We supply science kits to secondary schools. Teachers want a six-wheel rocker-bogie rover that pupils can drive by video, load with an experiment and repair themselves.

1. Volume: 50 kits a year.
2. Payload: 0.5 kg inside the body.
3. Storage: standing ready to drive, it fits a shelf space 500 mm deep, 550 mm wide and 360 mm high.
4. Mass: at most 4.5 kg without payload, so that one pupil can carry it.
5. Ground: forwards and loaded, it climbs a 50 mm step and a 15° ramp. At least 125 mm stays clear under the body on level ground.
6. Driving: 0.15 to 0.3 m/s on a level floor, at any state of charge. It makes a full turn on the spot on classroom floors, with friction up to 0.8.
7. Energy: 1.5 h on a charge at an average of 12 W. The schools have chargers for 7.4 V two-cell lithium packs with XT30 plugs.
8. Stop: one switch cuts every drive.
9. Sensing: live video, air temperature and humidity, air quality and motion. It takes the ESP32-CAM module we stock: 27 x 40 mm, two rows of eight pins 22.86 mm apart.
10. Environment: classrooms and dry yards, 5 to 40 °C, no rain.
11. Repair: a broken leg can be changed in a school workshop with hand tools and a soldering iron.
12. Cost: aim for €300 a kit in material and bought parts.
13. Making: we are a small electronics workshop with one technician for mechanical work. There is no money for mould tools.

**Design reasoning**

**What the ground asks for**

The weight budget is 3.4 kg, but the pieces add up to about 3.8 kg, so I size with that. Loaded: 4.3 kg × 9.81 = 42 N.

- Ramp: 42 N × sin 15° = 11 N, plus 2 N allowed for rolling, makes 13 N of thrust.
- Landing off the step: the rear pair drops last, so I assume twice the weight on it, on level ground: 42 N on each rear wheel. For the bogies' own legs and bearings I take 42 N on one wheel too.
- Step: a 100 mm wheel would meet a 50 mm edge level with its axle. A 133 mm tyre meets it 16.5 mm below.

**Choosing the layout**

| Question | Chosen | Rejected, and why |
|---|---|---|
| Steering | Fixed wheels, turned by skidding | Steered corners: four more actuators and pivots, against the €300 aim |
| Levelling the body | Bar across the top, with a link to each rocker | Bevel gears: they would split the cross shaft and fill the payload space |
| Rocker pivots | One shaft through the body | Two stubs: each would put 42 N × 118 mm = 5.0 N m into its side plate |
| Legs | Aluminium tube in printed joints | Solid printed 20 mm legs: about twelve times as flexible |
| Frame | Bolted angle | Folded box: bought-in bending, and poorer access to the wiring |

The axles stand 161 and 152 mm apart, which leaves 28 and 19 mm between tyres. The track is 413 mm. The rocker pivot is 204 mm high, which lifts the body clear of the ground.

**Rockers that share one shaft**

The 8 mm cross shaft lies in a self-aligning flange unit on each side plate. In the landing it sees 5.0 N m / 50 mm³ = 99 MPa. Each hub turns on two 608 bearings, 69 mm between centres, and an E-clip keeps it on. A pin in an arc slot stops the rocker at 20° nose up and 24° down.

The legs are 20 x 1 mm tube. At the rear tube's upper screw hole, 42 N × 85 mm / 210 mm³ gives 17 MPa before the hole's own stress rise, against a yield of about 170 MPa.

**Bogies that must not rear**

The bogie pivot is 128 mm high over a half-base of 76 mm. Thrust above 76/128 = 0.59 of the bogie's load lifts its front wheel, so its motors get less current than the rear ones. The bogie swings 35° each way.

Its two bearings have centres only 13 mm apart. A 42 N wheel load 86.5 mm outboard puts up to 300 N on one of them: 42 × 86.5 / 13, plus half the load itself. The bearings, rated at about 1.4 kN static, bear that easily; play in the printed seats is the thing to watch.

**A bar that keeps the body level**

In the landing each rocker pushes its link forward with 42 N × 93/52 = 75 N, or 82 N along the link. The 8 mm bar then sees 82 N × 109 mm / 50 mm³ = 180 MPa, so it is 7075 aluminium. A nose-first drop isn't a design case; it would bring the bar to about 280 MPa, which 7075 still bears (yield about 500 MPa). The upright tube would see 2 × 117 N × 34 mm / 34.4 mm³ = 231 MPa, above annealed 304's 205 MPa, so it must be cold-drawn.

The bar turns on an upright 8 x 1 mm stainless tube. Its flange unit swivels and can't hold it upright alone, so a bush in the floor, about 104 mm lower, does that. The tube reaches 11 mm below the floor, so it stays in the bush when the board flexes. Two light springs, about 4 N each, centre the bar.

**Torque at each wheel**

The 6 V gearmotor gives 1.2 N m at stall and 33 rpm. Each has its own bridge and current limit.

| Wheel | Limit | Torque at limit | Lasting torque |
|---|---|---|---|
| Rear | 1.0 A | 0.52 N m | 0.24 N m |
| Middle | 0.43 A | 0.20 N m | 0.20 N m |
| Front | 0.67 A | 0.33 N m | 0.24 N m |

The ramp needs 13 N × 66.5 mm / 6 = 0.14 N m a wheel, within the lasting torque of all six.

The wheel has no bearing of its own. Where the 4 mm shaft's flat begins, 42 N × 22 mm / 5.2 mm³ makes 178 MPa. Leaving the bearings out saves six sets, at the price of wear in the gearbox's bush. Neither shaft nor bush is shown to bear the 42 N: the maker has to be asked for the permitted side load.

**Making fifty kits without moulds**

| Pieces | Material | Process and what it asks |
|---|---|---|
| 13 frame angles | 6063-T6, 25 x 25 x 1.5 | Sawn to three lengths, drilled in jigs, one also milled for the switch; too thin for a full M3 thread, so clinch nuts |
| 8 leg tubes | 6063-T6 | Sawn, cross-drilled |
| Side plates, differential plate | 6061-T6, 6 and 5 mm | Laser; small holes drilled, threads tapped |
| Hubs, housings, knuckles, motor clamps, bar ends | PETG | Filament printing; bearing seats bored afterwards |
| Bar, bogie axles | 7075-T6 | Turned |
| Cross shaft; upright shaft | Hardened steel; cold-drawn stainless 304 tube | Ground stock, turned ends |
| Pivot bush | Acetal | Turned |
| Floor; front panel | 3 mm MDF; 3 mm acrylic | Laser |
| Foam rings in the tyres | Closed-cell foam | Steel-rule die |

Bought: model-truck rims and tyres, gearmotors, couplers, bearings, shaft supports, ball links and fasteners. Stock wheels and stock sections serve the cost aim most.

**Power, boards and moving leads**

A protected 7.4 V, 3.0 Ah pack feeds a 7.5 A fuse, then the switch, then the motor board. All six limits add up to 4.2 A. Commands stay under 70 % duty to spare the 6 V motors. The front board carries the camera module, with a notch under its aerial, and the sensors.

Motor leads run inside the legs, leave the hub near its axis and hang in a loop before they enter the body. A six-way plug on each side lets the whole side come off.

**Building and mending it**

The lower frame, floor, battery and motor board come first, while the terminals lie open. The upper frame, posts and front board follow, then the cross shaft, the two sides, the differential, the load's strap and the wheels.

Legs are held by screws, never glue. To change one, the technician takes off the wheels beside it, unsolders the motor leads that run through it and draws them out. The tyre is glued to its rim, so a wheel is changed whole, by one screw.

**Check against the brief**

| Need | Verdict |
|---|---|
| 50 a year, no moulds | No moulds: met. 50 a year: not shown; the technician's hours per kit have to be added up |
| Payload 0.5 kg | Met: the floor sags about 1.5 mm under 5 N at mid-span. A loose load could fall on a pupil's foot, so a 20 x 350 mm hook-and-loop strap, glued under the floor, comes up through two slots and closes over a load up to 60 mm high. The slots lie lengthwise: they take 8 of the floor's 114 mm over a length of 22 mm, which adds less than 0.04 mm of sag |
| Shelf space | Met: 446 x 480 x 320 mm, within 500 x 550 x 360 |
| Mass | Met: about 3.8 kg by adding up the pieces, against 4.5 kg |
| Step 50 mm | To be tested; estimate 60 mm loaded, at friction 0.8 |
| Ramp 15° | Met by calculation: 13 N needed, 20 N lasting |
| Clearance 125 mm | Met: 142 mm, under the upright shaft |
| Speed | Met by calculation on a full pack, 0.23 m/s; to be tested on a low one, since about 0.16 m/s at 6.3 V leaves little margin |
| Turn on the spot | To be tested; estimate 24°/s at friction 0.8. The rear motors' resettable fuses are picked by their trip curve to carry 1.0 A for 30 s at 40 °C; faster ones could open within a full turn, which takes 360° / 24°/s = 15 s, and at least 15 s × 0.23 / 0.16 = 22 s on a low pack. A spin can draw the same 1.0 A as a stall, so whether they still cut off a stalled motor at 5 °C, and how hot it gets by then, has to be tested |
| 1.5 h at 12 W | Met by calculation at room temperature, even when the pack has lost a tenth of its capacity: 7.4 V × 3.0 Ah × 0.9 / 12 W = 1.7 h. Cells of 2.6 Ah would give 1.6 h when new but only 1.4 h by then; the 3.0 Ah ones have the same size, at a higher price. Cold cells give less: time a run at 5 °C |
| Charger, stop switch | Met: a 7.4 V two-cell pack with an XT30 plug; all six drives, 4.2 A at most, run through the 10 A switch |
| Video and sensing | Met by the parts chosen: ESP32-CAM, BME280 (temperature, humidity), CCS811 (air quality) and MPU-6050 (motion); air readings beside the warm regulator to be tested |
| Dry use, 5 to 40 °C | Met for dry use; heat and cold on the rear motors' fuses, and the run time at 5 °C, to be tested |
| Leg repair | Met: hex keys and a soldering iron do it |
| €300 | Not costed, so the parts list has to be priced before release; fixed wheels, stock parts and printed joints serve it |

Trade-offs I accept:
- Long spins draw more than the rear motors' resettable fuses hold, so these open some time after the first full turn.
- On floors with friction above 0.8 a turn can stall.
- It reverses up only about 40 mm, by estimate.
- Motors and MDF floor have no protection from water.

An empty rover's bogie can rear in a turn, which stays open: its motors push with up to 0.53 N m / 66.5 mm = 8.0 N, too much for a bogie load under 8.0 N / 0.59 = 13.6 N. That load has to be worked out, empty and with the payload, and their limits lowered to suit before the turn and the step are tested.

I won't release it until the rear motors' fuses have carried a full turn at 40 °C and cut off a stalled motor at 5 °C.

design.py (build123d, millimetres) builds the pieces and their assembly, and ends with product, the parts list, where each made piece names the folder of its shop programs. Its other words: bodies: what moves as one, the first standing still; joins: how the copies of a body hold; joints: a tree, each at 0 in the pose drawn; stops: copies that meet at the end of a range; loops: pins that close a linkage; rolls: how it runs on the floor; springs: their two ends; cables: drawn only; order: each copy with the way it comes from, and how far; show: about six seconds of the product at work; along: threaded on before the wire is fixed; carries: the load of its use; yearly: how many are made in a year; spec: the ratings, loads, sizes and flows of such a product; drives: what moves each axis; tools: tool points with their payload. Part 1 of 3:

FILE: design.py
"""Six-wheel rocker-bogie rover. X is forward, Y is left, Z is up."""
import math

from build123d import *


# ---- Suspension
TYRE_D = 133
ROCKER_X = -44.5  # the rocker pivot lies behind the middle of the body
ROCKER_TILT = 14  # the rocker's legs stand square to each other, turned nose up by this; both sides stand alike, as on a flat floor
ROCKER_OFFSET = 8.7  # each leg's axis passes the pivot at this distance
FRONT_LEG, REAR_LEG, BOGIE_LEG = 163, 166, 97
ROCKER_UP, ROCKER_DOWN = 20, 24  # one rocker's nose is fully up when the other's meets its stop below
BOGIE_RANGE = 35  # to each side
HUB_Y, FRONT_LEG_Y, LEG_Y, MOTOR_Y, WHEEL_Y = 96, 120, 155, 181, 206.5

# ---- Body
BODY_L, BODY_W, BODY_H = 252, 168, 100
ANGLE_LEG, ANGLE_T = 25, 1.5
CORNER_IN = 12  # frame screws, from the outer edges
UPRIGHT_W, UPRIGHT_T = 52, 6
UPRIGHT_STEP, UPRIGHT_DROP = 14.5, 4  # the second screw of each pair
WIRE_HOLE_D, WIRE_HOLE_X, WIRE_HOLE_Z, WIRE_THROAT = 8, -19, -19, 6  # open to the rear edge, so that the leads go in with their plug on
FLOOR_W, FLOOR_T, FLOOR_SCREW_X, FLOOR_SCREW_Y = 114, 3, 111.5, 23
STRAP_W, STRAP_T, STRAP_L, STRAP_X, STRAP_Y, STRAP_PLAY = 20, 2, 350, -5, 44, 2  # ties the load down, through two slots in the floor
PANEL_W, PANEL_H, PANEL_T, PANEL_R = 116, 96, 3, 8
PANEL_WINDOW = (0, 3, 28, 42, 3)  # y, z, width, height, radius: for the board's sockets
STANDOFF_L, PANEL_HOLE = 8, 4.6  # the panel hangs on four clinch standoffs
PANEL_SPACER_D, PANEL_SPACER_BORE, PANEL_SPACER_L = 7, 4.4, 4  # they sit on the standoffs and stand 0.5 beyond them
M3_CLEAR, M4_CLEAR, M5_CLEAR = 3.4, 4.5, 5.5
TAPPING_PILOT, TAPPING_CLEAR = 1.8, 2.4  # for 2.2 mm tapping screws
CLINCH_HOLE = 4.2  # the thin angle can't take a full M3 thread, so it has clinch nuts

# ---- Shafts and bearings
SHAFT_D, SHAFT_L, SHAFT_HOLE = 8, 358, 10  # ground shafting g6, drawn at its nominal size
CLIP_GROOVE_D, CLIP_GROOVE_W, CLIP_PLAY = 7, 0.95, 0.4  # for DIN 6799 7
B608 = (8, 12.5, 22, 7)  # bore, inner ring, outside, width
KFL_HOLES, KFL_FLANGE, KFL_BOSS_D, KFL_BOSS_H, KFL_H, KFL_SET_Z = 37, 4, 21, 8, 15, 11.5  # KFL08 flange bearing unit
SUPPORT_HOLES = 32  # SK8 and SHF8 shaft supports
SK8_FOOT, SK8_AXIS, SK8_PINCH = 6, 20, 28
SHF_T, SHF_EAR_W, SHF_BLOCK_W, SHF_BLOCK_L, SHF_SLIT, SHF_PINCH = 10, 11, 20, 16, 2, -10.5  # the block reaches that far from the shaft
KFL_SET_TURN = 240  # the differential's flange unit is turned so that a key passes the M5 screws
LEAD_IN, BREAK, PRESS = 0.5, 0.2, 0.06  # PRESS: interference in printed seats

# ---- Printed joints and legs
TUBE_D, TUBE_WALL, SOCKET_D, SOCKET_PLAY = 20, 1, 28, 0.2  # a push fit: the legs are screwed, and come apart
CROSS_HOLE_D, CROSS_IN, WIRE_POCKET_D = 3.3, 15, 14
# A set screw in each cross hole but that of the hub's rear socket runs in a nut that lies inside the socket's wall. Its shoulder presses on the tube,
# its dog point clocks and locks it, and the bore stays free for the leads
LEG_SCREW_L, DOG_D, DOG_L, DOG_HOLE_D, LEG_NUT_SEAT, THIN_NUT_H = 5, 2, 1, 2.1, 11.8, 1.5
BLOCK_HALF, EDGE_R = 14.5, 1.5
HUB_L, HUB_TOP, HUB_UNDER, HUB_END, HUB_CHAMFER = 76, 19, -16, 23, 4
HUB_SEAT, HUB_FRONT_SOCKET, HUB_REAR_SOCKET, HUB_EDGE_R = 19, 43, 46, 2.5
HUB_BLEND_R, HORN_BLEND_R, HORN_EDGE_R = 6, 1.2, 0.8
HUB_BORE, HUB_LAND_D, HUB_CHANNEL_D, HUB_CHANNEL_AT, HUB_CHANNEL_R, HUB_NOTCH_W = 18, 11.6, 7, 15, 1, 6
REAR_HEAD_SEAT, REAR_NUT_SEAT, NUT_TRAP = 13.5, 12, 5.7  # the rear socket's screw
HORN_Z, HORN_R, HORN_FOOT, HORN_T = 52, 5.5, 16, 8
GUSSET_T, GUSSET_L, GUSSET_Z, GUSSET_TOE_Z = 5, 25, 44, 22.5
ROCKER_STOP_D, ROCKER_STOP_L, ROCKER_STOP_R, ROCKER_STOP_ANGLE, STOP_PLAY = 8, 50, 18.5, 172, 0.3
ROCKER_STOP_KNURL, BOGIE_STOP_KNURL = (25, 40), (12, 21)  # along the pins
JOINT_W = 30  # knuckle, housing and motor clamp, along their axes
KNUCKLE_TOP, KNUCKLE_UNDER, KNUCKLE_END, KNUCKLE_SEAT, KNUCKLE_SOCKET = 14.5, -13, 22, 14, 36
KNUCKLE_CHAMFER, KNUCKLE_EDGE_R, KNUCKLE_BOSS_D, KNUCKLE_GAP = 6, 0.6, 38, 0.5
COLLAR_D, COLLAR_H, COLLAR_BORE = 20, 2.5, 10
HOUSING_D, HOUSING_CHAMFER, HOUSING_NECK, HOUSING_SEAT, HOUSING_CROSS, HOUSING_SOCKET = 42, 5, 27, 26, 34, 43
RECESS_D = 13  # clears the inner rings and the axle's collar
NECK_HOLE_D, NECK_HOLE_AT = 6, 20.5  # for the leads
CAP_D, CAP_T, CAP_SCREW_R, CAP_PLAY = 45, 4, 17.5, 0.2
BOGIE_STOP_D, BOGIE_STOP_L, BOGIE_STOP_R, BOGIE_STOP_OUT = 4, 24, 14.5, 6
AXLE_SEAT_D, AXLE_COLLAR_D, AXLE_JOURNAL_D, AXLE_LEAD = 7.5, 12, 7.98, 0.3  # the bogie's axle; its journal slips into two 608
AXLE_SHORT, AXLE_THREAD_L, AXLE_DRILL_L = 0.3, 12, 14.5  # it ends short of the inner ring, so that the screw clamps the rings
RING_SPACER_D, RING_SPACER_BORE, BOGIE_SPACER_L = 11, 8.2, 6  # between the bearings' inner rings
CLAMP_D, CLAMP_BORE, CLAMP_CHAMFER, CLAMP_NECK, CLAMP_SEAT, CLAMP_SOCKET = 50, 24.9, 7, 26, 17, 41
CLAMP_SLIT, EAR_W, EAR_Z, PINCH_Z, PINCH_HEAD_X, PINCH_NUT_X = 3, 20, -30, -25, -6, 5
WIRE_GROOVE_W, WIRE_GROOVE_R = 4, 16
NOSE_D, NOSE_ROOT, NOSE_WALL, NOSE_HOLE, SUNK_HEAD_D = 30, 2, 3, 7.4, 6.72  # inside the wheel, the gearbox is screwed to the clamp's end wall

# ---- Drive and wheel
GEARBOX_D, GEARBOX_L, CAN_D, MOTOR_L, TERMINAL_AT, TERMINAL_L = 24.8, 25, 24.4, 56, 5, 5.5
MOTOR_SHAFT_D, MOTOR_SHAFT_L, MOTOR_FLAT = 4, 12.5, 1.5
FACE_HOLES, FACE_HOLE_L = 17, 6  # the 25 mm gearbox's two M3 holes
STALL_TORQUE, STALL_AMPS, IDLE_AMPS, STEADY_AMPS, WHEEL_RPM = 1.2, 2.2, 0.08, 0.5, 33  # at 6 V, torque in N m
# A bridge chops at 0.2 V across its sense resistor. The rear wheels have to lift themselves over a step;
# the bogie's get less, since more thrust would rear it in a turn
CHOP_VOLTS, SENSE_OHMS = 0.2, {"rear": 0.2, "middle": 0.47, "front": 0.3}
COUPLER_L, COUPLER_D, COUPLER_AF, COUPLER_HEX_L = 29, 11.5, 12, 8  # 12 mm model-car wheel hexagon
COUPLER_BORE_L, COUPLER_THREAD_L, COUPLER_SET_Z, COUPLER_EASE = 10, 11, 4.5, 0.8
TYRE_W, CARCASS_W, TREAD_H, SHOULDER_R, TYRE_WALL, BEAD_D, BEAD_H, BEAD_W = 66, 61, 3, 15, 1.2, 58, 3, 4
FOAM_T, FOAM_RINGS, FOAM_SPOKES = 10, 3, 6  # star-cut rings of firm closed-cell sheet under the crown, their spokes staggered
FOAM_BORE, FOAM_WEB, FOAM_TIP_R, FOAM_ROOT_R, FOAM_GLUE = 57, 10.5, 1, 5, 0.1  # the spokes' tips press on the rim
LUGS, LUG_FOOT_R, LUG_SHOULDER_R, LUG_CROWN_Z, POCKET = 23, 50, 58, 17, (54.3, 5.6, 3.8, 2)
# Tread blocks of one pitch: across the tyre, along it
LUG = [(34, -2.9), (19, -2.9), (15.5, 1.7), (15.5, 8.7), (19.5, 13.5), (20.3, 13), (20.3, 5.8), (22, 2.9), (34, 2.9)]
STUD_AT, STUD = 9.7, [(3.3, -10), (3.3, -7), (5, -3), (1, 1), (-1, 1), (-5, -3), (-3.3, -7), (-3.3, -10)]
STUD_HOLLOW = [(1.7, -8.4), (1.7, -6.5), (3, -3.3), (0, -0.6), (-3, -3.3), (-1.7, -6.5), (-1.7, -8.4)]
BLOCKS = [[(-2.5, -2), (-2.5, -5.5), (0, -10), (4, -10), (4, -7), (1.5, -2)], [(-4.5, -0.5), (-1, -0.5), (1.5, 4.5), (1.5, 7), (-2, 7), (-4.5, 3)]]
RIM_BORE, RIM_FLANGE_D, RIM_FLANGE_T, RIM_DRAFT, RING_D, RING_T, RING_SEAT = 54, 62, 1.5, 0.6, 72, 3, 1
SPOKES, SPOKE_W, SPOKE_T, SPOKE_RIB, SPOKE_RIB_H, SPOKE_ANGLE = 6, 7.5, 2, 1.4, 2.5, 25
DISH = [(12, 8), (20, 14.5), (28, 18)]  # the spokes' back: radius, height
NAVE_D, NAVE_TOP, NAVE_FOOT, HEX_FLOOR, SCREW_SEAT, SCREW_WELL_D, NUB_D, NUB_R = 16.4, 14.5, 0.5, 7, 9.5, 7.6, 2.4, 10.3

# ---- Differential
DIFF_X, DIFF_PLATE_Z = 43, 27.5  # the plate's underside, above the frame
DIFF_SHAFT_BORE = 6  # the upright shaft is of ground precision tube, 8 x 1
DIFF_SHAFT_L = 140  # through a bush in the floor, so that the cross member takes a push and no twist; it stays in the bush when the floor flexes
PLATE_L, PLATE_W, PLATE_T, PLATE_R = 45, 48, 5, 2
BUSH_D, BUSH_L, BUSH_FLANGE_D, BUSH_FLANGE_T, BUSH_BORE, BUSH_LEAD, BUSH_SCREW_Y, BUSH_PLAY = 12, 3, 30, 3, 8.1, 1, 11, 0.2
BAR_L, BAR_END_Y, BAR_END_D, BAR_END_L, BAR_CROSS = 226, 98, 13, 17, 8.5
BAR_LUG_W, BAR_LUG_L, BAR_LUG_Z, BAR_FLAT, BAR_EDGE_R = 10, 11, -12.5, 6, 0.8
BALL_D, BALL_W, BALL_END_L = 7, 8, 29
ROD_D, ROD_PLAIN, ROD_THREAD, ROD_LEAD, ROD_RELIEF_D, ROD_RELIEF_W = 4, 36, 10, 0.4, 2.2, 1.3
SPACER_D, SPACER_BORE, SPACER_L = 5.5, 3.2, 3
POST_X, POST_Y, POST_HOOK, ANCHOR_X, ANCHOR_Y, ANCHOR_HOOK = 16, 17.5, 14, 112, 48.5, 2.5
SPRING_D, SPRING_WIRE, SPRING_COILS, SPRING_FREE, SPRING_RATE = 5, 0.5, 46, 32, 0.13  # rate in N/mm
HOOK_SHIFT, HOOK_L = 0.4, 4.6  # from a screw's axis to the middle of the hook, and to the first coil

# ---- Electrics
PCB_T, PITCH, BOARD_HOLE_D = 1.6, 2.54, 3.2
FRONT_BOARD_W, FRONT_BOARD_H, FRONT_BOARD_R, FRONT_SCREW_Y = 71, 85, 5, 30.5
CAMERA_W, CAMERA_H, CAMERA_Y, CAMERA_LIFT, CAMERA_PIN_Z, NOTCH_H = 27, 40, 5, 3.5, 24.5, 12  # ESP32-CAM
LENS_Z, CAMERA_T, SLOT_H = 11, 1.2, 1.8
POWER_SOCKET, CONTROL_SOCKET, SOCKET_H = (-5.5, -9), (5, 13), 6.6  # JST PH on the board's back
MOTOR_BOARD_L, MOTOR_BOARD_W, MOTOR_BOARD_X, MOTOR_BOARD_Y = 70, 40, 80, -11
MOTOR_BOARD_HOLES = [(x, y) for x in (-31, 31) for y in (-16, 1)]
PILLAR_L, PILLAR_AF, PILLAR_STUD, PILLAR_THREAD = 8, 5.5, 8, 6  # the motor board's hexagon standoffs
BLOCK_PITCH, BLOCK_ROW, BLOCK_POLES, BLOCK_ENTRY, SUPPLY_BLOCK = 10.8, 15.5, 5.08, 3.5, -16
FEED_SOCKET, SIGNAL_SOCKET, KK_H = -4.5, 10, 10  # keyed KK 254 headers, for the front board's supply and commands
LEG_SOCKET, LEG_SOCKET_Y, LEG_PLUG_L, LEG_PLUG_NOSE, LEG_PLUG_PITCH = (17, 11.5, 8.5), 67, 7, (7, 9.6, 6.6), 3  # Micro-Fit, one a side
SOCKET_COLLAR, SOCKET_BARB = (1.5, 1.2), (5, 0.6)  # long and high, on each side of the socket
HOLDER_W, HOLDER_BASE, HOLDER_H, HOLDER_WALL_X, HOLDER_WALL, HOLDER_PLAY, HOLDER_SCREWS = 17, 5.5, 17, 9, 2, 0.3, (3.5, 14.5)  # its holder on the lower rail
PACK, PACK_AT, CAGE_WALL, CAGE_PLAY, CAGE_SCREW = (19, 68, 37), (-80.5, -36), 2, 0.3, 15
PAD, PAD_FITTED, PLUG_Y, PLUG_H = (15, 60, 3), 2, -20, 14
SWITCH_Y, SWITCH_Z, SWITCH_CUT, CUTTER_D, SWITCH_DEPTH, SWITCH_POLE = -40, 36, (19.2, 12.9), 3, 17, 3.5  # KCD1 cut-out
FUSE_X, FUSE_Y, FUSE_L, FUSE_H, FUSE_TAB = -117, -40, 24, 12, 11.5
LEAD_D, SUPPLY_D, CONTROL_D = 1.3, 1.8, 3  # 22 AWG, 18 AWG, six cores
PAST_SCREW, LANE = 4, 1.4  # the leads' distance from the rear tube's axis, and from each other
LOOP_Y, LOOP_Z, GROMMET_BORE = 91, -36, 4.8  # the leads hang in a loop between hub and upright; the grommet grips them

X, Y, Z = Vector(1, 0, 0), Vector(0, 1, 0), Vector(0, 0, 1)
UP, DOWN = (Align.CENTER, Align.CENTER, Align.MIN), (Align.CENTER, Align.CENTER, Align.MAX)
SIDES = {"right": -1, "left": 1}


def ray(angle):
    """A direction in the side view, counted from forward toward up."""
    return Vector(math.cos(math.radians(angle)), 0, math.sin(math.radians(angle)))


# ---- Sizes that follow
FRONT_WAY, FRONT_UP = ray(ROCKER_TILT - 45), ray(ROCKER_TILT + 45)
REAR_WAY, REAR_UP = -FRONT_UP, -FRONT_WAY
BODY_Z = TYRE_D / 2 - (REAR_UP * ROCKER_OFFSET + REAR_WAY * REAR_LEG).Z
TOP = BODY_Z + BODY_H / 2
PIVOT = Vector(ROCKER_X, 0, BODY_Z)
BOGIE = PIVOT + FRONT_UP * ROCKER_OFFSET + FRONT_WAY * FRONT_LEG
BOGIE_OFFSET = BOGIE_LEG - (BOGIE.Z - TYRE_D / 2) * math.sqrt(2)
AXLES = {  # centre, and the way up its leg
    "rear": (PIVOT + REAR_UP * ROCKER_OFFSET + REAR_WAY * REAR_LEG, -REAR_WAY),
    "middle": (BOGIE + ray(135) * BOGIE_OFFSET - ray(45) * BOGIE_LEG, ray(45)),
    "front": (BOGIE + ray(45) * BOGIE_OFFSET - ray(135) * BOGIE_LEG, ray(135)),
}
FRONT_TUBE_L = FRONT_LEG - HUB_SEAT - HOUSING_SEAT
REAR_TUBE_L = REAR_LEG - HUB_SEAT - CLAMP_SEAT
BOGIE_TUBE_L = BOGIE_LEG - KNUCKLE_SEAT - CLAMP_SEAT
RAIL_X, RAIL_Y, RAIL_Z = BODY_L / 2 - ANGLE_T, BODY_W / 2 - ANGLE_T, BODY_H / 2 - ANGLE_T
SCREW_X, SCREW_Y, SCREW_Z = BODY_L / 2 - CORNER_IN, BODY_W / 2 - CORNER_IN, BODY_H / 2 - CORNER_IN
UPRIGHT_Y, FLOOR_Z, MEMBER_Z = RAIL_Y - ANGLE_T, BODY_Z - RAIL_Z, BODY_Z + RAIL_Z
BEARING_Y = BOGIE_SPACER_L / 2 + B608[3]  # the bogie bearings' outer faces, from the housing's middle
KNUCKLE_FACE = LEG_Y - FRONT_LEG_Y - JOINT_W / 2 - KNUCKLE_GAP
AXLE_SHANK, AXLE_SHOULDER = KNUCKLE_FACE + JOINT_W / 2, LEG_Y + JOINT_W / 2 - FRONT_LEG_Y - BEARING_Y
AXLE_L = AXLE_SHOULDER + 2 * BEARING_Y - AXLE_SHORT
MOTOR_FACE = MOTOR_Y - LEG_Y  # from the clamp's middle
HUB_SPACER_L = HUB_L - 2 * B608[3]
FOAM_D = TYRE_D - 2 * (TREAD_H + TYRE_WALL) - FOAM_GLUE
CLIP_Y = HUB_Y + HUB_L + CLIP_PLAY
PLATE_Z = TOP + DIFF_PLATE_Z
BAR_Z = PLATE_Z + PLATE_T + SK8_AXIS
LOW_BALL = {s: PIVOT + Vector(0, s * (HUB_Y + HORN_T + BALL_W / 2), HORN_Z) for s in SIDES.values()}
TOP_BALL = {s: Vector(DIFF_X, s * (BAR_END_Y + BAR_LUG_L + SPACER_L + BALL_W / 2), BAR_Z + BAR_LUG_Z) for s in SIDES.values()}
POSTS = {s: Vector(DIFF_X + POST_X, s * POST_Y, PLATE_Z + PLATE_T - POST_HOOK) for s in SIDES.values()}
ANCHORS = {s: Vector(ANCHOR_X, s * ANCHOR_Y, MEMBER_Z + ANCHOR_HOOK) for s in SIDES.values()}
SPRING_L = (ANCHORS[1] - POSTS[1]).length
FRONT_BOARD_X, MOTOR_BOARD_Z = RAIL_X + PANEL_T + PANEL_SPACER_L, FLOOR_Z + PILLAR_L
# Seen from the lens, aerial up: pins 1 to 8 (IO4 to 5V) run down the right row, 9 to 16 (GND to 3V3) down the left, under the flash lamp
CAMERA_PINS = [(CAMERA_Y + side * 4.5 * PITCH, CAMERA_PIN_Z - k * PITCH) for side in (1, -1) for k in range(8)]
ROCKER_STOP = ray(ROCKER_STOP_ANGLE) * ROCKER_STOP_R
BOGIE_STOP = ray(45 - ROCKER_TILT) * BOGIE_STOP_R  # in the housing; it stands ahead of the pivot
BOGIE_STOP_SEATS = {s: (BOGIE_STOP + Y * s * y, Y * -s, y - JOINT_W / 2 + BOGIE_STOP_L - BOGIE_STOP_OUT)  # mouth, way and depth
                    for s, y in ((-1, JOINT_W / 2), (1, JOINT_W / 2 - CAP_T))}
ROCKER_STOP_Y = UPRIGHT_Y - UPRIGHT_T  # the pin reaches through the upright's slot
ROCKER_STOP_SEAT = ROCKER_STOP_Y + ROCKER_STOP_L - HUB_Y
LEG_SOCKET_Z = FLOOR_Z + HOLDER_BASE
FUSE_SCREW, FUSE_Z = (FUSE_X + FUSE_TAB, FUSE_Y), ANGLE_T + FUSE_H / 2 - RAIL_Z
CAP_SCREWS = [ray(a) * CAP_SCREW_R for a in (0, 120, 240)]


# ---- Modelling helpers
def at(point, z_dir=Z, x_dir=None):
    return Plane(origin=point, z_dir=z_dir, x_dir=x_dir).location


def side_view(y):
    """The plane at y on which x is forward and y is up; it faces -Y."""
    return Plane.XZ.offset(-y)


def outline(points, plane=Plane.XZ):
    with BuildSketch(plane) as sketch:
        with BuildLine():
            Polyline(*points, close=True)
        make_face()
    return sketch.sketch


def boss(start, way, d, length, mode=Mode.ADD):
    with Locations(at(start, way)):
        Cylinder(d / 2, length, align=UP, mode=mode)


def drill(start, way, d, depth):
    boss(start, way, d, depth, Mode.SUBTRACT)


def drill_through(middle, way, d, length):
    drill(Vector(middle) - way * length / 2, way, d, length)


def seat(mouth, way, d, depth):
    """A bore with a lead-in chamfer."""
    drill(mouth, way, d, depth)
    with Locations(at(mouth, way)):
        Cone(d / 2 + LEAD_IN, d / 2, LEAD_IN, align=UP, mode=Mode.SUBTRACT)


def drill_point(end, way, d):
    with Locations(at(end, way)):
        Cone(d / 2, 0, 0.3 * d, align=UP, mode=Mode.SUBTRACT)


def pin_seat(mouth, way, d, depth):
    """A blind seat for a pin of diameter d, reamed tight."""
    seat(mouth, way, d - PRESS, depth)
    drill_point(mouth + way * depth, way, d - 0.2)


def hexagon(plane, across_flats):
    with BuildSketch(plane) as sketch:
        RegularPolygon(across_flats / 2, 6, major_radius=False)
    return sketch.sketch


def vee(offset, top, under, end, tilt=0):
    """The side view of a block with two arms at right angles."""
    arm = [ray(-45) * end + ray(45) * (offset + t) for t in (BLOCK_HALF, -BLOCK_HALF)]
    half = [((offset + BLOCK_HALF) * math.sqrt(2) - top, top), *[(p.X, p.Z) for p in arm], ((offset - BLOCK_HALF) * math.sqrt(2) - under, under)]
    points = [ray(tilt) * x + ray(tilt + 90) * z for x, z in half + [(-x, z) for x, z in half[::-1]]]
    return [(p.X, p.Z) for p in points]


def stop_slot(plane, radius, middle, travel, pin_d):
    """An arc slot whose ends meet the pin after that travel."""
    span = travel - math.degrees(STOP_PLAY / radius)
    with BuildSketch(plane) as sketch:
        with BuildLine(mode=Mode.PRIVATE) as path:
            CenterArc((0, 0), radius, middle - span, 2 * span)
        SlotArc(path.wire(), pin_d + 2 * STOP_PLAY)
    return sketch.sketch


def tube_socket(foot, way, floor, mouth, pocket):
    """The bore for a leg tube, and the pocket for the leads behind it."""
    seat(foot + way * mouth, -way, TUBE_D + SOCKET_PLAY, mouth - floor)
    drill(foot + way * pocket, way, WIRE_POCKET_D, floor - pocket)


def cross_drill(piece):
    for middle, way in CROSS_HOLES[piece]:
        drill_through(middle, way, CROSS_HOLE_D, JOINT_W + 2)


def leg_nut_traps(middle, way):
    """Two pockets that open into the bore of a socket along that way."""
    extrude(hexagon(Plane(middle, way, Y), NUT_TRAP), LEG_NUT_SEAT, both=True, mode=Mode.SUBTRACT)


# ---- Frame. An angle lies along X with its corner on that axis, its flange toward +Y and its web toward +Z.
def angle_holes(piece):
    """Length, and holes as (x, distance from the corner, diameter, leg)."""
    if piece == "post":
        return BODY_H, [(e * SCREW_Z, CORNER_IN, M3_CLEAR, leg) for e in (-1, 1) for leg in ("web", "flange")]
    if piece == "cross member":
        across = [(e * y, d) for e in (-1, 1) for y, d in ((SCREW_Y, M4_CLEAR), (KFL_HOLES / 2, M4_CLEAR))]
        return 2 * UPRIGHT_Y, [(y, ANGLE_LEG / 2, d, "flange") for y, d in across + [(0, SHAFT_HOLE)]]
    level, side = piece.split()
    if side in SIDES:
        turn = SIDES[side] * (1 if level == "top" else -1)
        holes = [(e * SCREW_X, CORNER_IN, CLINCH_HOLE, "web") for e in (-1, 1)]
        holes += [(e * SCREW_X, RAIL_Y - SCREW_Y, M3_CLEAR, "flange") for e in (-1, 1)]
        holes += [(turn * ROCKER_X, CORNER_IN, M3_CLEAR, "web")]
        holes += [(turn * (ROCKER_X - SIDES[side] * UPRIGHT_STEP), CORNER_IN + UPRIGHT_DROP, M3_CLEAR, "web")]
        holes += [(turn * x, RAIL_Y - LEG_SOCKET_Y, TAPPING_CLEAR, "flange") for x in HOLDER_SCREWS] * (level == "bottom")
        return 2 * RAIL_X, holes + [(turn * DIFF_X, RAIL_Y - SCREW_Y, M4_CLEAR, "flange")] * (level == "top")
    pairs = [(SCREW_Y, RAIL_Z - SCREW_Z, "web"), (SCREW_Y, RAIL_X - SCREW_X, "flange")]
    pairs += [(FRONT_SCREW_Y, RAIL_Z - SCREW_Z, "web")] * (side == "front")
    pairs += [(FLOOR_SCREW_Y, RAIL_X - FLOOR_SCREW_X, "flange")] * (level == "bottom")
    holes = [(e * x, far, CLINCH_HOLE, leg) for x, far, leg in pairs for e in (-1, 1)]
    holes += [(e * ANCHOR_Y, RAIL_X - ANCHOR_X, M3_CLEAR, "flange") for e in (-1, 1)] * (piece == "top front")
    holes += [(-FUSE_Y, RAIL_X + FUSE_SCREW[0], M3_CLEAR, "flange")] * (piece == "bottom rear")
    return 2 * UPRIGHT_Y, holes


def make_angle(piece):
    length, holes = angle_holes(piece)
    section = [(0, 0), (ANGLE_LEG, 0), (ANGLE_LEG, ANGLE_T), (ANGLE_T, ANGLE_T), (ANGLE_T, ANGLE_LEG), (0, ANGLE_LEG)]
    with BuildPart() as angle:
        extrude(outline(section, Plane.YZ), length / 2, both=True)
        for x, far, d, leg in holes:
            drill((x, 0, far), Y, d, ANGLE_T) if leg == "web" else drill((x, far, 0), Z, d, ANGLE_T)
    return angle.part


def make_post():
    return make_angle("post")


def make_cross_member():
    return make_angle("cross member")


def make_top_right_rail():
    return make_angle("top right")


def make_top_left_rail():
    return make_angle("top left")


def make_top_front_rail():
    return make_angle("top front")


SWITCH_AT = (SWITCH_Y, RAIL_Z - SWITCH_Z)
SWITCH_RELIEFS = [size - CUTTER_D / math.sqrt(2) for size in SWITCH_CUT]


def make_top_rear_rail():
    """With the switch's cut-out, relieved at the corners."""
    blank = make_angle("top rear")
    with BuildPart() as rail:
        add(blank)
        with BuildSketch(Plane.XZ), Locations(SWITCH_AT):
            Rectangle(*SWITCH_CUT)
            with GridLocations(*SWITCH_RELIEFS, 2, 2):
                Circle(CUTTER_D / 2 + 0.02)
        extrude(amount=-ANGLE_T, mode=Mode.SUBTRACT)
    return rail.part


def make_bottom_right_rail():
    return make_angle("bottom right")


def make_bottom_left_rail():
    return make_angle("bottom left")


def make_bottom_front_rail():
    return make_angle("bottom front")


def make_bottom_rear_rail():
    return make_angle("bottom rear")


UPRIGHT_SCREWS = [(k * UPRIGHT_STEP, e * (SCREW_Z - abs(k) * UPRIGHT_DROP)) for k in (-1, 0, 1) for e in (-1, 1)]
UPRIGHT_THREADS = [(0, e * KFL_HOLES / 2) for e in (-1, 1)]


def make_upright():
    """One plate for both sides; each side uses two of the three holes at each end."""
    slot = stop_slot(Plane.XY, ROCKER_STOP_R, ROCKER_STOP_ANGLE + (ROCKER_UP - ROCKER_DOWN) / 2, (ROCKER_UP + ROCKER_DOWN) / 2, ROCKER_STOP_D)
    with BuildPart() as upright:
        with BuildSketch() as plate:
            RectangleRounded(UPRIGHT_W, 2 * RAIL_Z - 1, 1)
            Circle(SHAFT_HOLE / 2, mode=Mode.SUBTRACT)
            with Locations(*UPRIGHT_SCREWS):
                Circle(M3_CLEAR / 2, mode=Mode.SUBTRACT)
            with Locations(*UPRIGHT_THREADS):
                Circle(4 / 2, mode=Mode.SUBTRACT)  # M4
            with Locations((WIRE_HOLE_X, WIRE_HOLE_Z)):
                Circle(WIRE_HOLE_D / 2, mode=Mode.SUBTRACT)
                Rectangle(UPRIGHT_W / 2, WIRE_THROAT, align=(Align.MAX, Align.CENTER), mode=Mode.SUBTRACT)
            fillet([v for v in plate.vertices() if abs(abs(v.Y - WIRE_HOLE_Z) - WIRE_THROAT / 2) < 0.01], 0.5)
            add(slot, mode=Mode.SUBTRACT)
        extrude(amount=UPRIGHT_T)
    return upright.part


FLOOR_SCREWS = [(e * FLOOR_SCREW_X, s * FLOOR_SCREW_Y) for e in (-1, 1) for s in (-1, 1)]
MOTOR_BOARD_SCREWS = [(MOTOR_BOARD_X - y, MOTOR_BOARD_Y + x) for x, y in MOTOR_BOARD_HOLES]
BUSH_SCREWS = [(DIFF_X, s * BUSH_SCREW_Y) for s in (-1, 1)]
CAGE_SCREWS = [(PACK_AT[0] + e * CAGE_SCREW, PACK_AT[1]) for e in (-1, 1)]
FRONT_SCREWS = [(s * FRONT_SCREW_Y, e * SCREW_Z) for s in (-1, 1) for e in (-1, 1)]


def make_floor():
    with BuildPart() as floor:
        with BuildSketch():
            RectangleRounded(2 * RAIL_X, FLOOR_W, 1)
            with Locations(*FLOOR_SCREWS, *MOTOR_BOARD_SCREWS, *BUSH_SCREWS, *CAGE_SCREWS, FUSE_SCREW):
                Circle(M3_CLEAR / 2, mode=Mode.SUBTRACT)
            with Locations((DIFF_X, 0)):
                Circle((BUSH_D + BUSH_PLAY) / 2, mode=Mode.SUBTRACT)
            with Locations((STRAP_X, -STRAP_Y), (STRAP_X, STRAP_Y)):
                RectangleRounded(STRAP_W + STRAP_PLAY, STRAP_T + STRAP_PLAY, 1, mode=Mode.SUBTRACT)
        extrude(amount=FLOOR_T)
    return floor.part


def make_front_panel():
    with BuildPart() as panel:
        with BuildSketch():
            RectangleRounded(PANEL_W, PANEL_H, PANEL_R)
            with Locations(*FRONT_SCREWS):
                Circle(PANEL_HOLE / 2, mode=Mode.SUBTRACT)
            with Locations(PANEL_WINDOW[:2]):
                RectangleRounded(*PANEL_WINDOW[2:], mode=Mode.SUBTRACT)
        extrude(amount=PANEL_T)
    return panel.part


# ---- Rockers and bogies
HUB_LEGS = [(FRONT_UP * ROCKER_OFFSET + Y * (FRONT_LEG_Y - HUB_Y), FRONT_WAY, HUB_FRONT_SOCKET),
            (REAR_UP * ROCKER_OFFSET + Y * (LEG_Y - HUB_Y), REAR_WAY, HUB_REAR_SOCKET)]
KNUCKLE_LEGS = [(ray(90 - e * 45) * BOGIE_OFFSET, ray(-90 + e * 45)) for e in (-1, 1)]
CLAMP_WAY = ray(45)
FACE_SCREWS = [ray(135) * e * FACE_HOLES / 2 for e in (-1, 1)]  # in the clamp, across its leg
CROSS_HOLES = {  # middle and direction
    "Left hub": [(foot + way * (HUB_SEAT + CROSS_IN), across) for (foot, way, _), across in zip(HUB_LEGS, (Y, REAR_UP))],
    "Knuckle": [(foot + way * (KNUCKLE_SEAT + CROSS_IN), Y) for foot, way in KNUCKLE_LEGS],
    "Housing": [(X * -HOUSING_CROSS, Y)], "Motor clamp": [(CLAMP_WAY * (CLAMP_SEAT + CROSS_IN), Y)],
}
CROSS_HOLES["Right hub"] = [(Vector(p.X, -p.Y, p.Z), across) for p, across in CROSS_HOLES["Left hub"]]


def make_front_socket():
    """Along Z, from the end of the hub's arm; the blend at its root is cut off at the arm's width."""
    with BuildPart() as socket:
        with BuildSketch(Plane.XZ):
            Rectangle(SOCKET_D / 2, HUB_FRONT_SOCKET - HUB_END, align=(Align.MIN, Align.MIN))
            Rectangle(SOCKET_D / 2 + HUB_BLEND_R, 2 * HUB_BLEND_R, align=(Align.MIN, Align.CENTER))
            with Locations((SOCKET_D / 2 + HUB_BLEND_R, HUB_BLEND_R - BREAK)):
                Circle(HUB_BLEND_R, mode=Mode.SUBTRACT)
                Rectangle(2 * HUB_BLEND_R, HUB_BLEND_R, align=(Align.CENTER, Align.MIN), mode=Mode.SUBTRACT)
        revolve(axis=Axis.Z)
        Box(HUB_L, 2 * BLOCK_HALF, 2 * HUB_FRONT_SOCKET, mode=Mode.INTERSECT)
    return socket.part


def make_left_hub():
    """The pivot is the Y axis; the inner face lies at y = 0."""
    (front, _, _), (rear, _, _) = HUB_LEGS
    bolt, socket = CROSS_HOLES["Left hub"][1][0], make_front_socket()
    with BuildPart() as hub:
        extrude(outline(vee(ROCKER_OFFSET, HUB_TOP, HUB_UNDER, HUB_END, ROCKER_TILT)), HUB_L, dir=Y)
        chamfer([e for e in hub.edges().group_by(Axis.Y)[-1] if abs(e.length - 2 * BLOCK_HALF) > 0.01], HUB_CHAMFER)
        fillet([e for e in hub.edges().filter_by(Axis.Y) if e.center().dot(ray(ROCKER_TILT + 90)) > HUB_UNDER + 1], HUB_EDGE_R)
        with BuildSketch(Plane.XZ):  # horn
            with Locations((0, HORN_Z)):
                Circle(HORN_R)
            Polygon((-HORN_FOOT, 8), (HORN_FOOT, 8), (HORN_R - 0.2, HORN_Z + 1.4), (0.2 - HORN_R, HORN_Z + 1.4), align=None)
        extrude(amount=-HORN_T)
        gusset = [(HORN_T - 1, 15), (HORN_T + GUSSET_L, 15), (HORN_T + GUSSET_L, GUSSET_TOE_Z), (HORN_T, GUSSET_Z), (HORN_T - 1, GUSSET_Z)]
        with BuildPart() as rib:
            extrude(outline(gusset, Plane.YZ), GUSSET_T / 2, both=True)
            fillet([e for e in rib.edges() if e.center().Y > HORN_T and e.center().Z > 16], HORN_EDGE_R)
        roof = hub.faces().filter_by(Axis((0, 0, 0), ray(ROCKER_TILT + 90))).sort_by(SortBy.AREA)[-1]
        roots = [e for e in roof.edges() if HORN_T - 0.01 < e.center().Y < HORN_T + GUSSET_L + 0.01 and abs(e.center().X) < HORN_FOOT - 3]
        fillet(roots, HORN_BLEND_R)
        with Locations(at(front + FRONT_WAY * HUB_END, FRONT_WAY, Y)):
            add(socket)
        boss(rear + REAR_WAY * (HUB_END - 6), REAR_WAY, SOCKET_D, HUB_REAR_SOCKET - HUB_END + 6)
        for foot, way, mouth in HUB_LEGS:
            tube_socket(foot, way, HUB_SEAT, mouth, HUB_CHANNEL_AT - 3)
            drill(foot + way * HUB_CHANNEL_AT, -Y, HUB_CHANNEL_D, foot.Y)
            with BuildSketch(Plane(foot + way * HUB_CHANNEL_AT, -Y, way)):  # a notch opens the channel into the socket's floor
                Circle((TUBE_D + SOCKET_PLAY) / 2)
                Rectangle(TUBE_D, HUB_NOTCH_W, align=(Align.MIN, Align.CENTER), mode=Mode.INTERSECT)
            extrude(amount=HUB_SEAT - HUB_CHANNEL_AT, mode=Mode.SUBTRACT)
        fillet([e for e in hub.edges().group_by(Axis.Y)[0] if e.is_closed], HUB_CHANNEL_R)  # the leads' ways out
        cross_drill("Left hub")
        leg_nut_traps(front + FRONT_WAY * (HUB_SEAT + CROSS_IN), FRONT_WAY)
        drill(bolt + REAR_UP * REAR_HEAD_SEAT, REAR_UP, 6.5, 2)  # spot face
        extrude(hexagon(Plane(bolt - REAR_UP * REAR_NUT_SEAT, Y, -REAR_UP), NUT_TRAP), 3, mode=Mode.SUBTRACT)
        half = [(HUB_LAND_D / 2, 1), (HUB_BORE / 2, 5), (HUB_BORE / 2, HUB_L / 2), (0, HUB_L / 2)]  # the land centres the spacer
        revolve(outline([(r, HUB_L / 2 + y) for r, y in half] + [(r, HUB_L / 2 - y) for r, y in half[::-1]], Plane.XY), Axis.Y, mode=Mode.SUBTRACT)
        seat((0, 0, 0), Y, B608[2] - PRESS, B608[3])
        seat((0, HUB_L, 0), -Y, B608[2] - PRESS, B608[3])
        drill((0, 0, HORN_Z), Y, CROSS_HOLE_D, HORN_T)
        pin_seat(ROCKER_STOP, Y, ROCKER_STOP_D, ROCKER_STOP_SEAT)
    return hub.part


def make_right_hub():
    left = make_left_hub()
    with BuildPart() as hub:
        mirror(left, Plane.XZ)
    return hub.part


def make_knuckle():
    """The pivot is the Y axis; +Y is outboard."""
    with BuildPart() as knuckle:
        extrude(outline(vee(BOGIE_OFFSET, KNUCKLE_TOP, KNUCKLE_UNDER, KNUCKLE_END)), JOINT_W / 2, both=True)
        rim = [e for e in knuckle.edges().group_by(Axis.Y)[-1] if abs(e.length - 2 * BLOCK_HALF) > 0.01]
        chamfer([e for e in rim if e.center().Z > 0], KNUCKLE_CHAMFER)
        chamfer([e for e in knuckle.edges().group_by(Axis.Y)[-1] if e.center().Z < KNUCKLE_UNDER + 0.1], KNUCKLE_CHAMFER - 2)
        chamfer([e for e in knuckle.edges().group_by(Axis.Y)[0] if e.center().Z > 0], EDGE_R)
        for foot, way in KNUCKLE_LEGS:
            end = knuckle.faces().filter_by(Axis((0, 0, 0), way)).sort_by(Axis((0, 0, 0), way))[-1]
            fillet([e for e in end.edges() if e.center().Z > end.center().Z + 1], KNUCKLE_EDGE_R)
            boss(foot + way * (KNUCKLE_END - 4), way, SOCKET_D, KNUCKLE_SOCKET - KNUCKLE_END + 4)
        with BuildSketch(side_view(2 - JOINT_W / 2)):  # boss toward the housing
            Circle(KNUCKLE_BOSS_D / 2)
            Rectangle(KNUCKLE_BOSS_D + 2, -2 * KNUCKLE_UNDER, mode=Mode.INTERSECT)
        extrude(amount=KNUCKLE_FACE + 2 - JOINT_W / 2)
        with BuildSketch(Plane.XY.offset(KNUCKLE_TOP)):  # ridge under the collar
            Ellipse(19, 5)
        extrude(amount=1)
        with Locations((0, -1, KNUCKLE_TOP)):  # collar round the leads' way out
            Cone(COLLAR_D / 2, COLLAR_D / 2 - COLLAR_H, COLLAR_H, align=UP)
        for foot, way in KNUCKLE_LEGS:
            tube_socket(foot, way, KNUCKLE_SEAT, KNUCKLE_SOCKET, KNUCKLE_SEAT - 4)
            drill(foot + way * KNUCKLE_SEAT, -way, HUB_CHANNEL_D, KNUCKLE_SEAT + 6)
            leg_nut_traps(foot + way * (KNUCKLE_SEAT + CROSS_IN), way)
        cross_drill("Knuckle")
        drill((0, 0, KNUCKLE_TOP + COLLAR_H), -Z, COLLAR_BORE, 9)
        seat((0, -KNUCKLE_FACE, 0), Y, AXLE_SEAT_D, AXLE_SHANK)
        for middle in (0, 180):  # a slot for each side of the rover
            slot = stop_slot(side_view(-KNUCKLE_FACE), BOGIE_STOP_R, middle, BOGIE_RANGE, BOGIE_STOP_D)
            extrude(slot, BOGIE_STOP_OUT + KNUCKLE_GAP / 2, dir=Y, mode=Mode.SUBTRACT)
    return knuckle.part


def make_housing(side):
    """The pivot is the Y axis, the neck points to -X and the cap goes on +Y, on both sides of the rover; the stop's seat opens outboard."""
    face, (mouth, way, depth) = JOINT_W / 2, BOGIE_STOP_SEATS[SIDES[side]]
    with BuildPart() as neck:
        Box(HOUSING_NECK, JOINT_W, 2 * BLOCK_HALF, align=(Align.MAX, Align.CENTER, Align.CENTER))
        chamfer(neck.edges().filter_by(Axis.X), HOUSING_CHAMFER)
    with BuildPart() as housing:
        boss(Y * -face, Y, HOUSING_D, JOINT_W)
        chamfer(housing.edges().group_by(Axis.Y)[0], HOUSING_CHAMFER)
        add(neck.part)
        boss(X * (2 - HOUSING_NECK), -X, SOCKET_D, HOUSING_SOCKET - HOUSING_NECK + 2)
        drill(Y * face, -Y, CAP_D + 0.4, CAP_T)
        tube_socket(Vector(), -X, HOUSING_SEAT, HOUSING_SOCKET, NECK_HOLE_AT - 5)
        cross_drill("Housing")
        leg_nut_traps(X * -HOUSING_CROSS, X)
        drill(X * -NECK_HOLE_AT, Z, NECK_HOLE_D, HOUSING_D / 2)
        seat(Y * (face - CAP_T), -Y, B608[2] - PRESS, face - CAP_T + BEARING_Y)
        seat(Y * -face, Y, RECESS_D, face)
        pin_seat(mouth, way, BOGIE_STOP_D, depth)
        for spot in CAP_SCREWS:
            drill(spot + Y * (face - CAP_T), -Y, TAPPING_PILOT, 9)
    return housing.part


def make_right_housing():
    return make_housing("right")


def make_left_housing():
    return make_housing("left")


def make_cap():
    """In the housing's coordinates."""
    face = JOINT_W / 2
    with BuildPart() as cap:
        boss(Y * face, -Y, CAP_D, CAP_T)
        chamfer(cap.edges().filter_by(GeomType.CIRCLE), 1)
        boss(Y * face, -Y, B608[2] - 0.3, face - BEARING_Y - CAP_PLAY)
        chamfer(cap.edges().group_by(Axis.Y)[0], 0.3)
        seat(Y * face, -Y, RECESS_D, face)
        drill_through(BOGIE_STOP, Y, BOGIE_STOP_D + 2 * STOP_PLAY, JOINT_W)
        for spot in CAP_SCREWS:
            drill(spot + Y * face, -Y, TAPPING_CLEAR, CAP_T)
            drill(spot + Y * face, -Y, 4.8, 2)
    return cap.part


def make_motor_clamp_a():
    """The motor lies on the Y axis, its face against the end wall on +Y; the socket points up and forward, the slit down."""
    way, half, nose, tip = CLAMP_WAY, JOINT_W / 2, NOSE_D / 2, MOTOR_FACE + NOSE_WALL
    with BuildPart() as clamp:
        with BuildSketch(Plane.XZ):
            Circle(CLAMP_D / 2)
            Rectangle(CLAMP_NECK, 2 * BLOCK_HALF, rotation=45, align=(Align.MIN, Align.CENTER))
        extrude(amount=JOINT_W / 2, both=True)
        faces = clamp.edges().group_by(Axis.Y)
        chamfer([e for e in faces[0] + faces[-1] if e.center().dot(way) < CLAMP_NECK - 0.1], CLAMP_CHAMFER)
        ear = [(-JOINT_W / 2 + 1, -CLAMP_D / 2 + CLAMP_CHAMFER + 1), (-4, EAR_Z), (4, EAR_Z), (JOINT_W / 2 - 1, -CLAMP_D / 2 + CLAMP_CHAMFER + 1)]
        extrude(outline(ear, Plane.YZ), EAR_W / 2, both=True)
        boss(way * (CLAMP_NECK - 3), way, SOCKET_D, CLAMP_SOCKET - CLAMP_NECK + 3)
        chamfer(clamp.faces().sort_by(Axis((0, 0, 0), way))[-1].edges(), LEAD_IN)
        revolve(outline([(0, half), (nose + NOSE_ROOT, half), (nose, half + NOSE_ROOT), (nose, tip - EDGE_R), (nose - EDGE_R, tip), (0, tip)], Plane.XY), Axis.Y)
        tube_socket(Vector(), way, CLAMP_SEAT, CLAMP_SOCKET, 0)
        cross_drill("Motor clamp")
        leg_nut_traps(way * (CLAMP_SEAT + CROSS_IN), way)
        seat(Y * -half, Y, CLAMP_BORE, half + MOTOR_FACE)
        drill(Y * tip, -Y, NOSE_HOLE, NOSE_WALL)
        with Locations(*[at(spot + Y * tip, Y) for spot in FACE_SCREWS]):
            CounterSinkHole(M3_CLEAR / 2, SUNK_HEAD_D / 2, NOSE_WALL, 90)
        with Locations(at(Y * -half / 2, way, Y)):
            Box(half, WIRE_GROOVE_W, WIRE_GROOVE_R, align=UP, mode=Mode.SUBTRACT)
        with Locations(Y * -half):
            Box(CLAMP_SLIT, half + MOTOR_FACE, -EAR_Z, align=(Align.CENTER, Align.MIN, Align.MAX), mode=Mode.SUBTRACT)
        drill_through(Z * PINCH_Z, X, CROSS_HOLE_D, EAR_W)
        drill((PINCH_HEAD_X, 0, PINCH_Z), -X, 6, EAR_W / 2)
        extrude(hexagon(Plane((PINCH_NUT_X, 0, PINCH_Z), Y, X), NUT_TRAP), EAR_W / 2, mode=Mode.SUBTRACT)
    return clamp.part


def make_motor_clamp_b():
    other = make_motor_clamp_a()
    with BuildPart() as clamp:
        mirror(other, Plane.XZ)
    return clamp.part


TUBES = {  # length, and the cross holes as (place, direction, diameter)
    "front": (FRONT_TUBE_L, [(CROSS_IN, X, DOG_HOLE_D), (FRONT_TUBE_L - HOUSING_CROSS + HOUSING_SEAT, X, DOG_HOLE_D)]),
    "rear": (REAR_TUBE_L, [(CROSS_IN, Y, CROSS_HOLE_D), (REAR_TUBE_L - CROSS_IN, X, DOG_HOLE_D)]),
    "bogie": (BOGIE_TUBE_L, [(CROSS_IN, X, DOG_HOLE_D), (BOGIE_TUBE_L - CROSS_IN, X, DOG_HOLE_D)]),
}


def make_tube(leg):
    length, holes = TUBES[leg]
    with BuildPart() as tube:
        with BuildSketch():
            Circle(TUBE_D / 2)
            Circle(TUBE_D / 2 - TUBE_WALL, mode=Mode.SUBTRACT)
        extrude(amount=length)
        for z, way, d in holes:
            drill_through(Z * z, way, d, TUBE_D + 2)
    return tube.part


def make_front_tube():
    return make_tube("front")


def make_rear_tube():
    return make_tube("rear")


def make_bogie_tube():
    return make_tube("bogie")

# ---- Turned pieces, along Z
def make_shaft(length, bore=0):
    with BuildPart() as shaft:
        Cylinder(SHAFT_D / 2, length)
        chamfer(shaft.edges().filter_by(GeomType.CIRCLE), LEAD_IN)
        if bore:
            Hole(bore / 2)
    return shaft.part


def make_cross_shaft():
    blank = make_shaft(SHAFT_L)
    with BuildPart() as shaft:
        add(blank)
        for e in (-1, 1):
            groove = [(r, e * z) for r, z in ((CLIP_GROOVE_D / 2, CLIP_Y), (SHAFT_D, CLIP_Y), (SHAFT_D, CLIP_Y + CLIP_GROOVE_W), (CLIP_GROOVE_D / 2, CLIP_Y + CLIP_GROOVE_W))]
            revolve(outline(groove), Axis.Z, mode=Mode.SUBTRACT)
    return shaft.part


def make_bar():
    blank = make_shaft(BAR_L)
    with BuildPart() as bar:
        add(blank)
        for e in (-1, 1):
            drill_through(Z * e * (BAR_END_Y + BAR_CROSS), X, CROSS_HOLE_D, SHAFT_D + 2)
    return bar.part


def make_pivot_shaft():
    return make_shaft(DIFF_SHAFT_L, DIFF_SHAFT_BORE)


def make_bush(outside, bore, length):
    with BuildPart() as bush:
        Cylinder(outside / 2, length, align=UP)
        chamfer(bush.edges().filter_by(GeomType.CIRCLE), BREAK)
        Hole(bore / 2)
    return bush.part


def make_hub_spacer():
    return make_bush(RING_SPACER_D, RING_SPACER_BORE, HUB_SPACER_L)


def make_bogie_axle():
    """Its knurled shank is pressed through the knuckle, and its collar bears on the outer bearing; z = 0 is the outboard end."""
    shank, collar, journal = (AXLE_SEAT_D + PRESS) / 2, AXLE_COLLAR_D / 2, AXLE_JOURNAL_D / 2
    with BuildPart() as axle:
        revolve(outline([(0, 0), (shank - AXLE_LEAD, 0), (shank, AXLE_LEAD), (shank, AXLE_SHANK), (collar, AXLE_SHANK), (collar, AXLE_SHOULDER),
                         (journal, AXLE_SHOULDER), (journal, AXLE_L - LEAD_IN), (journal - LEAD_IN, AXLE_L), (0, AXLE_L)]), Axis.Z)
        for end, way in ((Vector(), Z), (Z * AXLE_L, -Z)):
            drill(end, way, 4.2, AXLE_DRILL_L)
            drill_point(end + way * AXLE_DRILL_L, way, 4.2)
            drill(end, way, 5, AXLE_THREAD_L)  # M5
    return axle.part


def make_dowel(d, length):
    with BuildPart() as dowel:
        Cylinder(d / 2, length, align=UP)
        chamfer(dowel.edges().filter_by(GeomType.CIRCLE), d / 10)
    return dowel.part


def make_rocker_stop():
    """Knurled where it stands in the hub."""
    return make_dowel(ROCKER_STOP_D, ROCKER_STOP_L)


def make_bogie_stop():
    """Knurled where it stands in the housing."""
    return make_dowel(BOGIE_STOP_D, BOGIE_STOP_L)


def make_pivot_bush():
    """The differential shaft's lower bearing, 100 mm under the flange unit, which aligns itself to it; z = 0 lies on the floor."""
    body, flange, bore = BUSH_D / 2, BUSH_FLANGE_D / 2, BUSH_BORE / 2
    with BuildPart() as bush:
        revolve(outline([(bore, -BUSH_L), (body - LEAD_IN, -BUSH_L), (body, LEAD_IN - BUSH_L), (body, 0), (flange, 0), (flange, BUSH_FLANGE_T),
                         (bore + BUSH_LEAD, BUSH_FLANGE_T), (bore, BUSH_FLANGE_T - BUSH_LEAD)]), Axis.Z)
        with GridLocations(0, 2 * BUSH_SCREW_Y, 1, 2):
            Hole(M3_CLEAR / 2)
    return bush.part


def make_link_rod():
    end, plain, relief = ROD_PLAIN / 2 + ROD_THREAD, ROD_PLAIN / 2, ROD_PLAIN / 2 + ROD_RELIEF_W
    half = [(0, end), (1.5 - ROD_LEAD, end), (1.5, end - ROD_LEAD), (1.5, relief), (ROD_RELIEF_D / 2, relief), (ROD_RELIEF_D / 2, plain), (ROD_D / 2, plain)]  # M3
    with BuildPart() as rod:
        revolve(outline(half + [(r, -z) for r, z in half[::-1]]), Axis.Z)
    return rod.part


# ---- Differential
PLATE_HOLES = [(e * SUPPORT_HOLES / 2, 0) for e in (-1, 1)]
PLATE_THREADS = [(POST_X, s * POST_Y) for s in (-1, 1)]


def make_plate():
    with BuildPart() as plate:
        with BuildSketch():
            RectangleRounded(PLATE_L, PLATE_W, PLATE_R)
            with Locations(*PLATE_HOLES):
                Circle(M5_CLEAR / 2, mode=Mode.SUBTRACT)
            with Locations(*PLATE_THREADS):
                Circle(3 / 2, mode=Mode.SUBTRACT)  # M3
        extrude(amount=PLATE_T)
    return plate.part


def make_bar_end():
    """The bar enters along +Y at y = 0."""
    with BuildPart() as end:
        with BuildSketch(Plane.XZ):
            with Locations((0, BAR_LUG_Z / 2 - 2.5)):
                RectangleRounded(BAR_LUG_W, 5 - BAR_LUG_Z, 3)
        extrude(amount=-BAR_LUG_L)
        fillet(end.edges().group_by(Axis.Y)[-1], BAR_EDGE_R)
        boss((0, 0, 0), Y, BAR_END_D, BAR_END_L)
        fillet(end.edges().group_by(Axis.Y)[-1], BAR_EDGE_R)
        seat((0, 0, 0), Y, SHAFT_D + SOCKET_PLAY, BAR_L / 2 - BAR_END_Y)
        drill_through(Y * BAR_CROSS, X, CROSS_HOLE_D, BAR_END_D + 2)
        for e in (-1, 1):
            drill((e * BAR_FLAT, BAR_CROSS, 0), X * e, 7, 2)  # spot faces
        drill(Z * BAR_LUG_Z, Y, CROSS_HOLE_D, BAR_LUG_L)
    return end.part


# ---- Wheel: a bought rim and tyre, and foam rings that are cut to carry the rover; along Z, +Z is outboard
def carcass_section(inset, inner_r):
    with BuildSketch(Plane.XZ) as section:
        with Locations((inner_r, 0)):
            Rectangle(TYRE_D / 2 - TREAD_H - inset - inner_r, CARCASS_W - 2 * inset, align=(Align.MIN, Align.CENTER))
        fillet(section.vertices().group_by(Axis.X)[-1], SHOULDER_R - inset)
    return section.sketch


def make_tread_pitch():
    """Two shoulder lugs, two hollow studs and two centre blocks, on +X."""
    crown, wall = TYRE_D / 2, TYRE_W / 2
    with BuildPart() as layer:
        with BuildSketch(Plane.XZ):
            with BuildLine():
                Polyline((LUG_SHOULDER_R, wall), (LUG_FOOT_R, wall), (LUG_FOOT_R, -wall), (LUG_SHOULDER_R, -wall))
                Line((crown, LUG_CROWN_Z), (crown, -LUG_CROWN_Z))
                for e in (-1, 1):
                    TangentArc((crown, e * LUG_CROWN_Z), (LUG_SHOULDER_R, e * wall), tangent=(0, e))
            make_face()
        revolve(axis=Axis.Z)
        revolve(carcass_section(TYRE_WALL / 2, BEAD_D / 2), Axis.Z, mode=Mode.SUBTRACT)
    flat = Plane((LUG_FOOT_R - 5, 0, 0), Z, X)
    with BuildPart() as pitch:
        for e in (-1, 1):
            extrude(outline([(e * a, t) for a, t in LUG], flat), crown, dir=X)
            extrude(outline([(e * STUD_AT + a, t) for a, t in STUD], flat), crown, dir=X)
            extrude(outline([(e * STUD_AT + a, t) for a, t in STUD_HOLLOW], flat), crown, dir=X, mode=Mode.SUBTRACT)
        for block in BLOCKS:
            extrude(outline(block, flat), crown, dir=X)
        add(layer.part, mode=Mode.INTERSECT)
        with Locations((POCKET[0], 0, wall), (POCKET[0], 0, -wall)):
            Box(POCKET[1], POCKET[2], 2 * POCKET[3], mode=Mode.SUBTRACT)
    return pitch.part


def make_tyre():
    pitch = make_tread_pitch()
    with BuildPart() as tyre:
        revolve(carcass_section(0, BEAD_D / 2), Axis.Z)
        revolve(carcass_section(TYRE_WALL, BEAD_D / 2 + BEAD_H), Axis.Z, mode=Mode.SUBTRACT)
        Cylinder(BEAD_D / 2 + BEAD_H, CARCASS_W - 2 * BEAD_W, mode=Mode.SUBTRACT)
        with PolarLocations(0, LUGS):
            add(pitch)
    return tyre.part


def foam_star():
    """The corners of a foam ring's opening, as (x, y, radius): spoke tips, spoke roots and the arcs between them."""
    band, half, lean = FOAM_D / 2 - FOAM_WEB, FOAM_WEB / 2, 90 / FOAM_SPOKES
    root = (band - half * ray(lean).Z) / ray(lean).X
    arc = X.rotate(Axis.Z, 2 * lean) * band / ray(lean).X
    pitch = [(Vector(root, -half), FOAM_ROOT_R), *[(Vector(FOAM_BORE / 2, e * half), FOAM_TIP_R) for e in (-1, 1)], (Vector(root, half), FOAM_ROOT_R), (arc, band)]
    return [(*tuple(corner.rotate(Axis.Z, k * 360 / FOAM_SPOKES))[:2], radius) for k in range(FOAM_SPOKES) for corner, radius in pitch]


def make_foam():
    """It carries the tyre's crown on the rim."""
    with BuildPart() as foam:
        with BuildSketch() as ring:
            Circle(FOAM_D / 2)
            Polygon(*[(x, y) for x, y, _ in foam_star()], align=None, mode=Mode.SUBTRACT)
            for x, y, radius in foam_star():
                fillet(ring.vertices().sort_by_distance((x, y))[0], radius)
        extrude(amount=FOAM_T)
    return foam.part


def dish_band(low, high):
    """The section between two heights above the spokes' back."""
    with BuildSketch(Plane.XZ) as band:
        with BuildLine():
            for lift in (low, high):
                Line((NAVE_D / 2 - 1, DISH[0][1] + lift), (DISH[0][0], DISH[0][1] + lift))
                ThreePointArc(*[(r, z + lift) for r, z in DISH])
            for r, z in ((NAVE_D / 2 - 1, DISH[0][1]), DISH[2]):
                Line((r, z + low), (r, z + high))
        make_face()
    return band.sketch
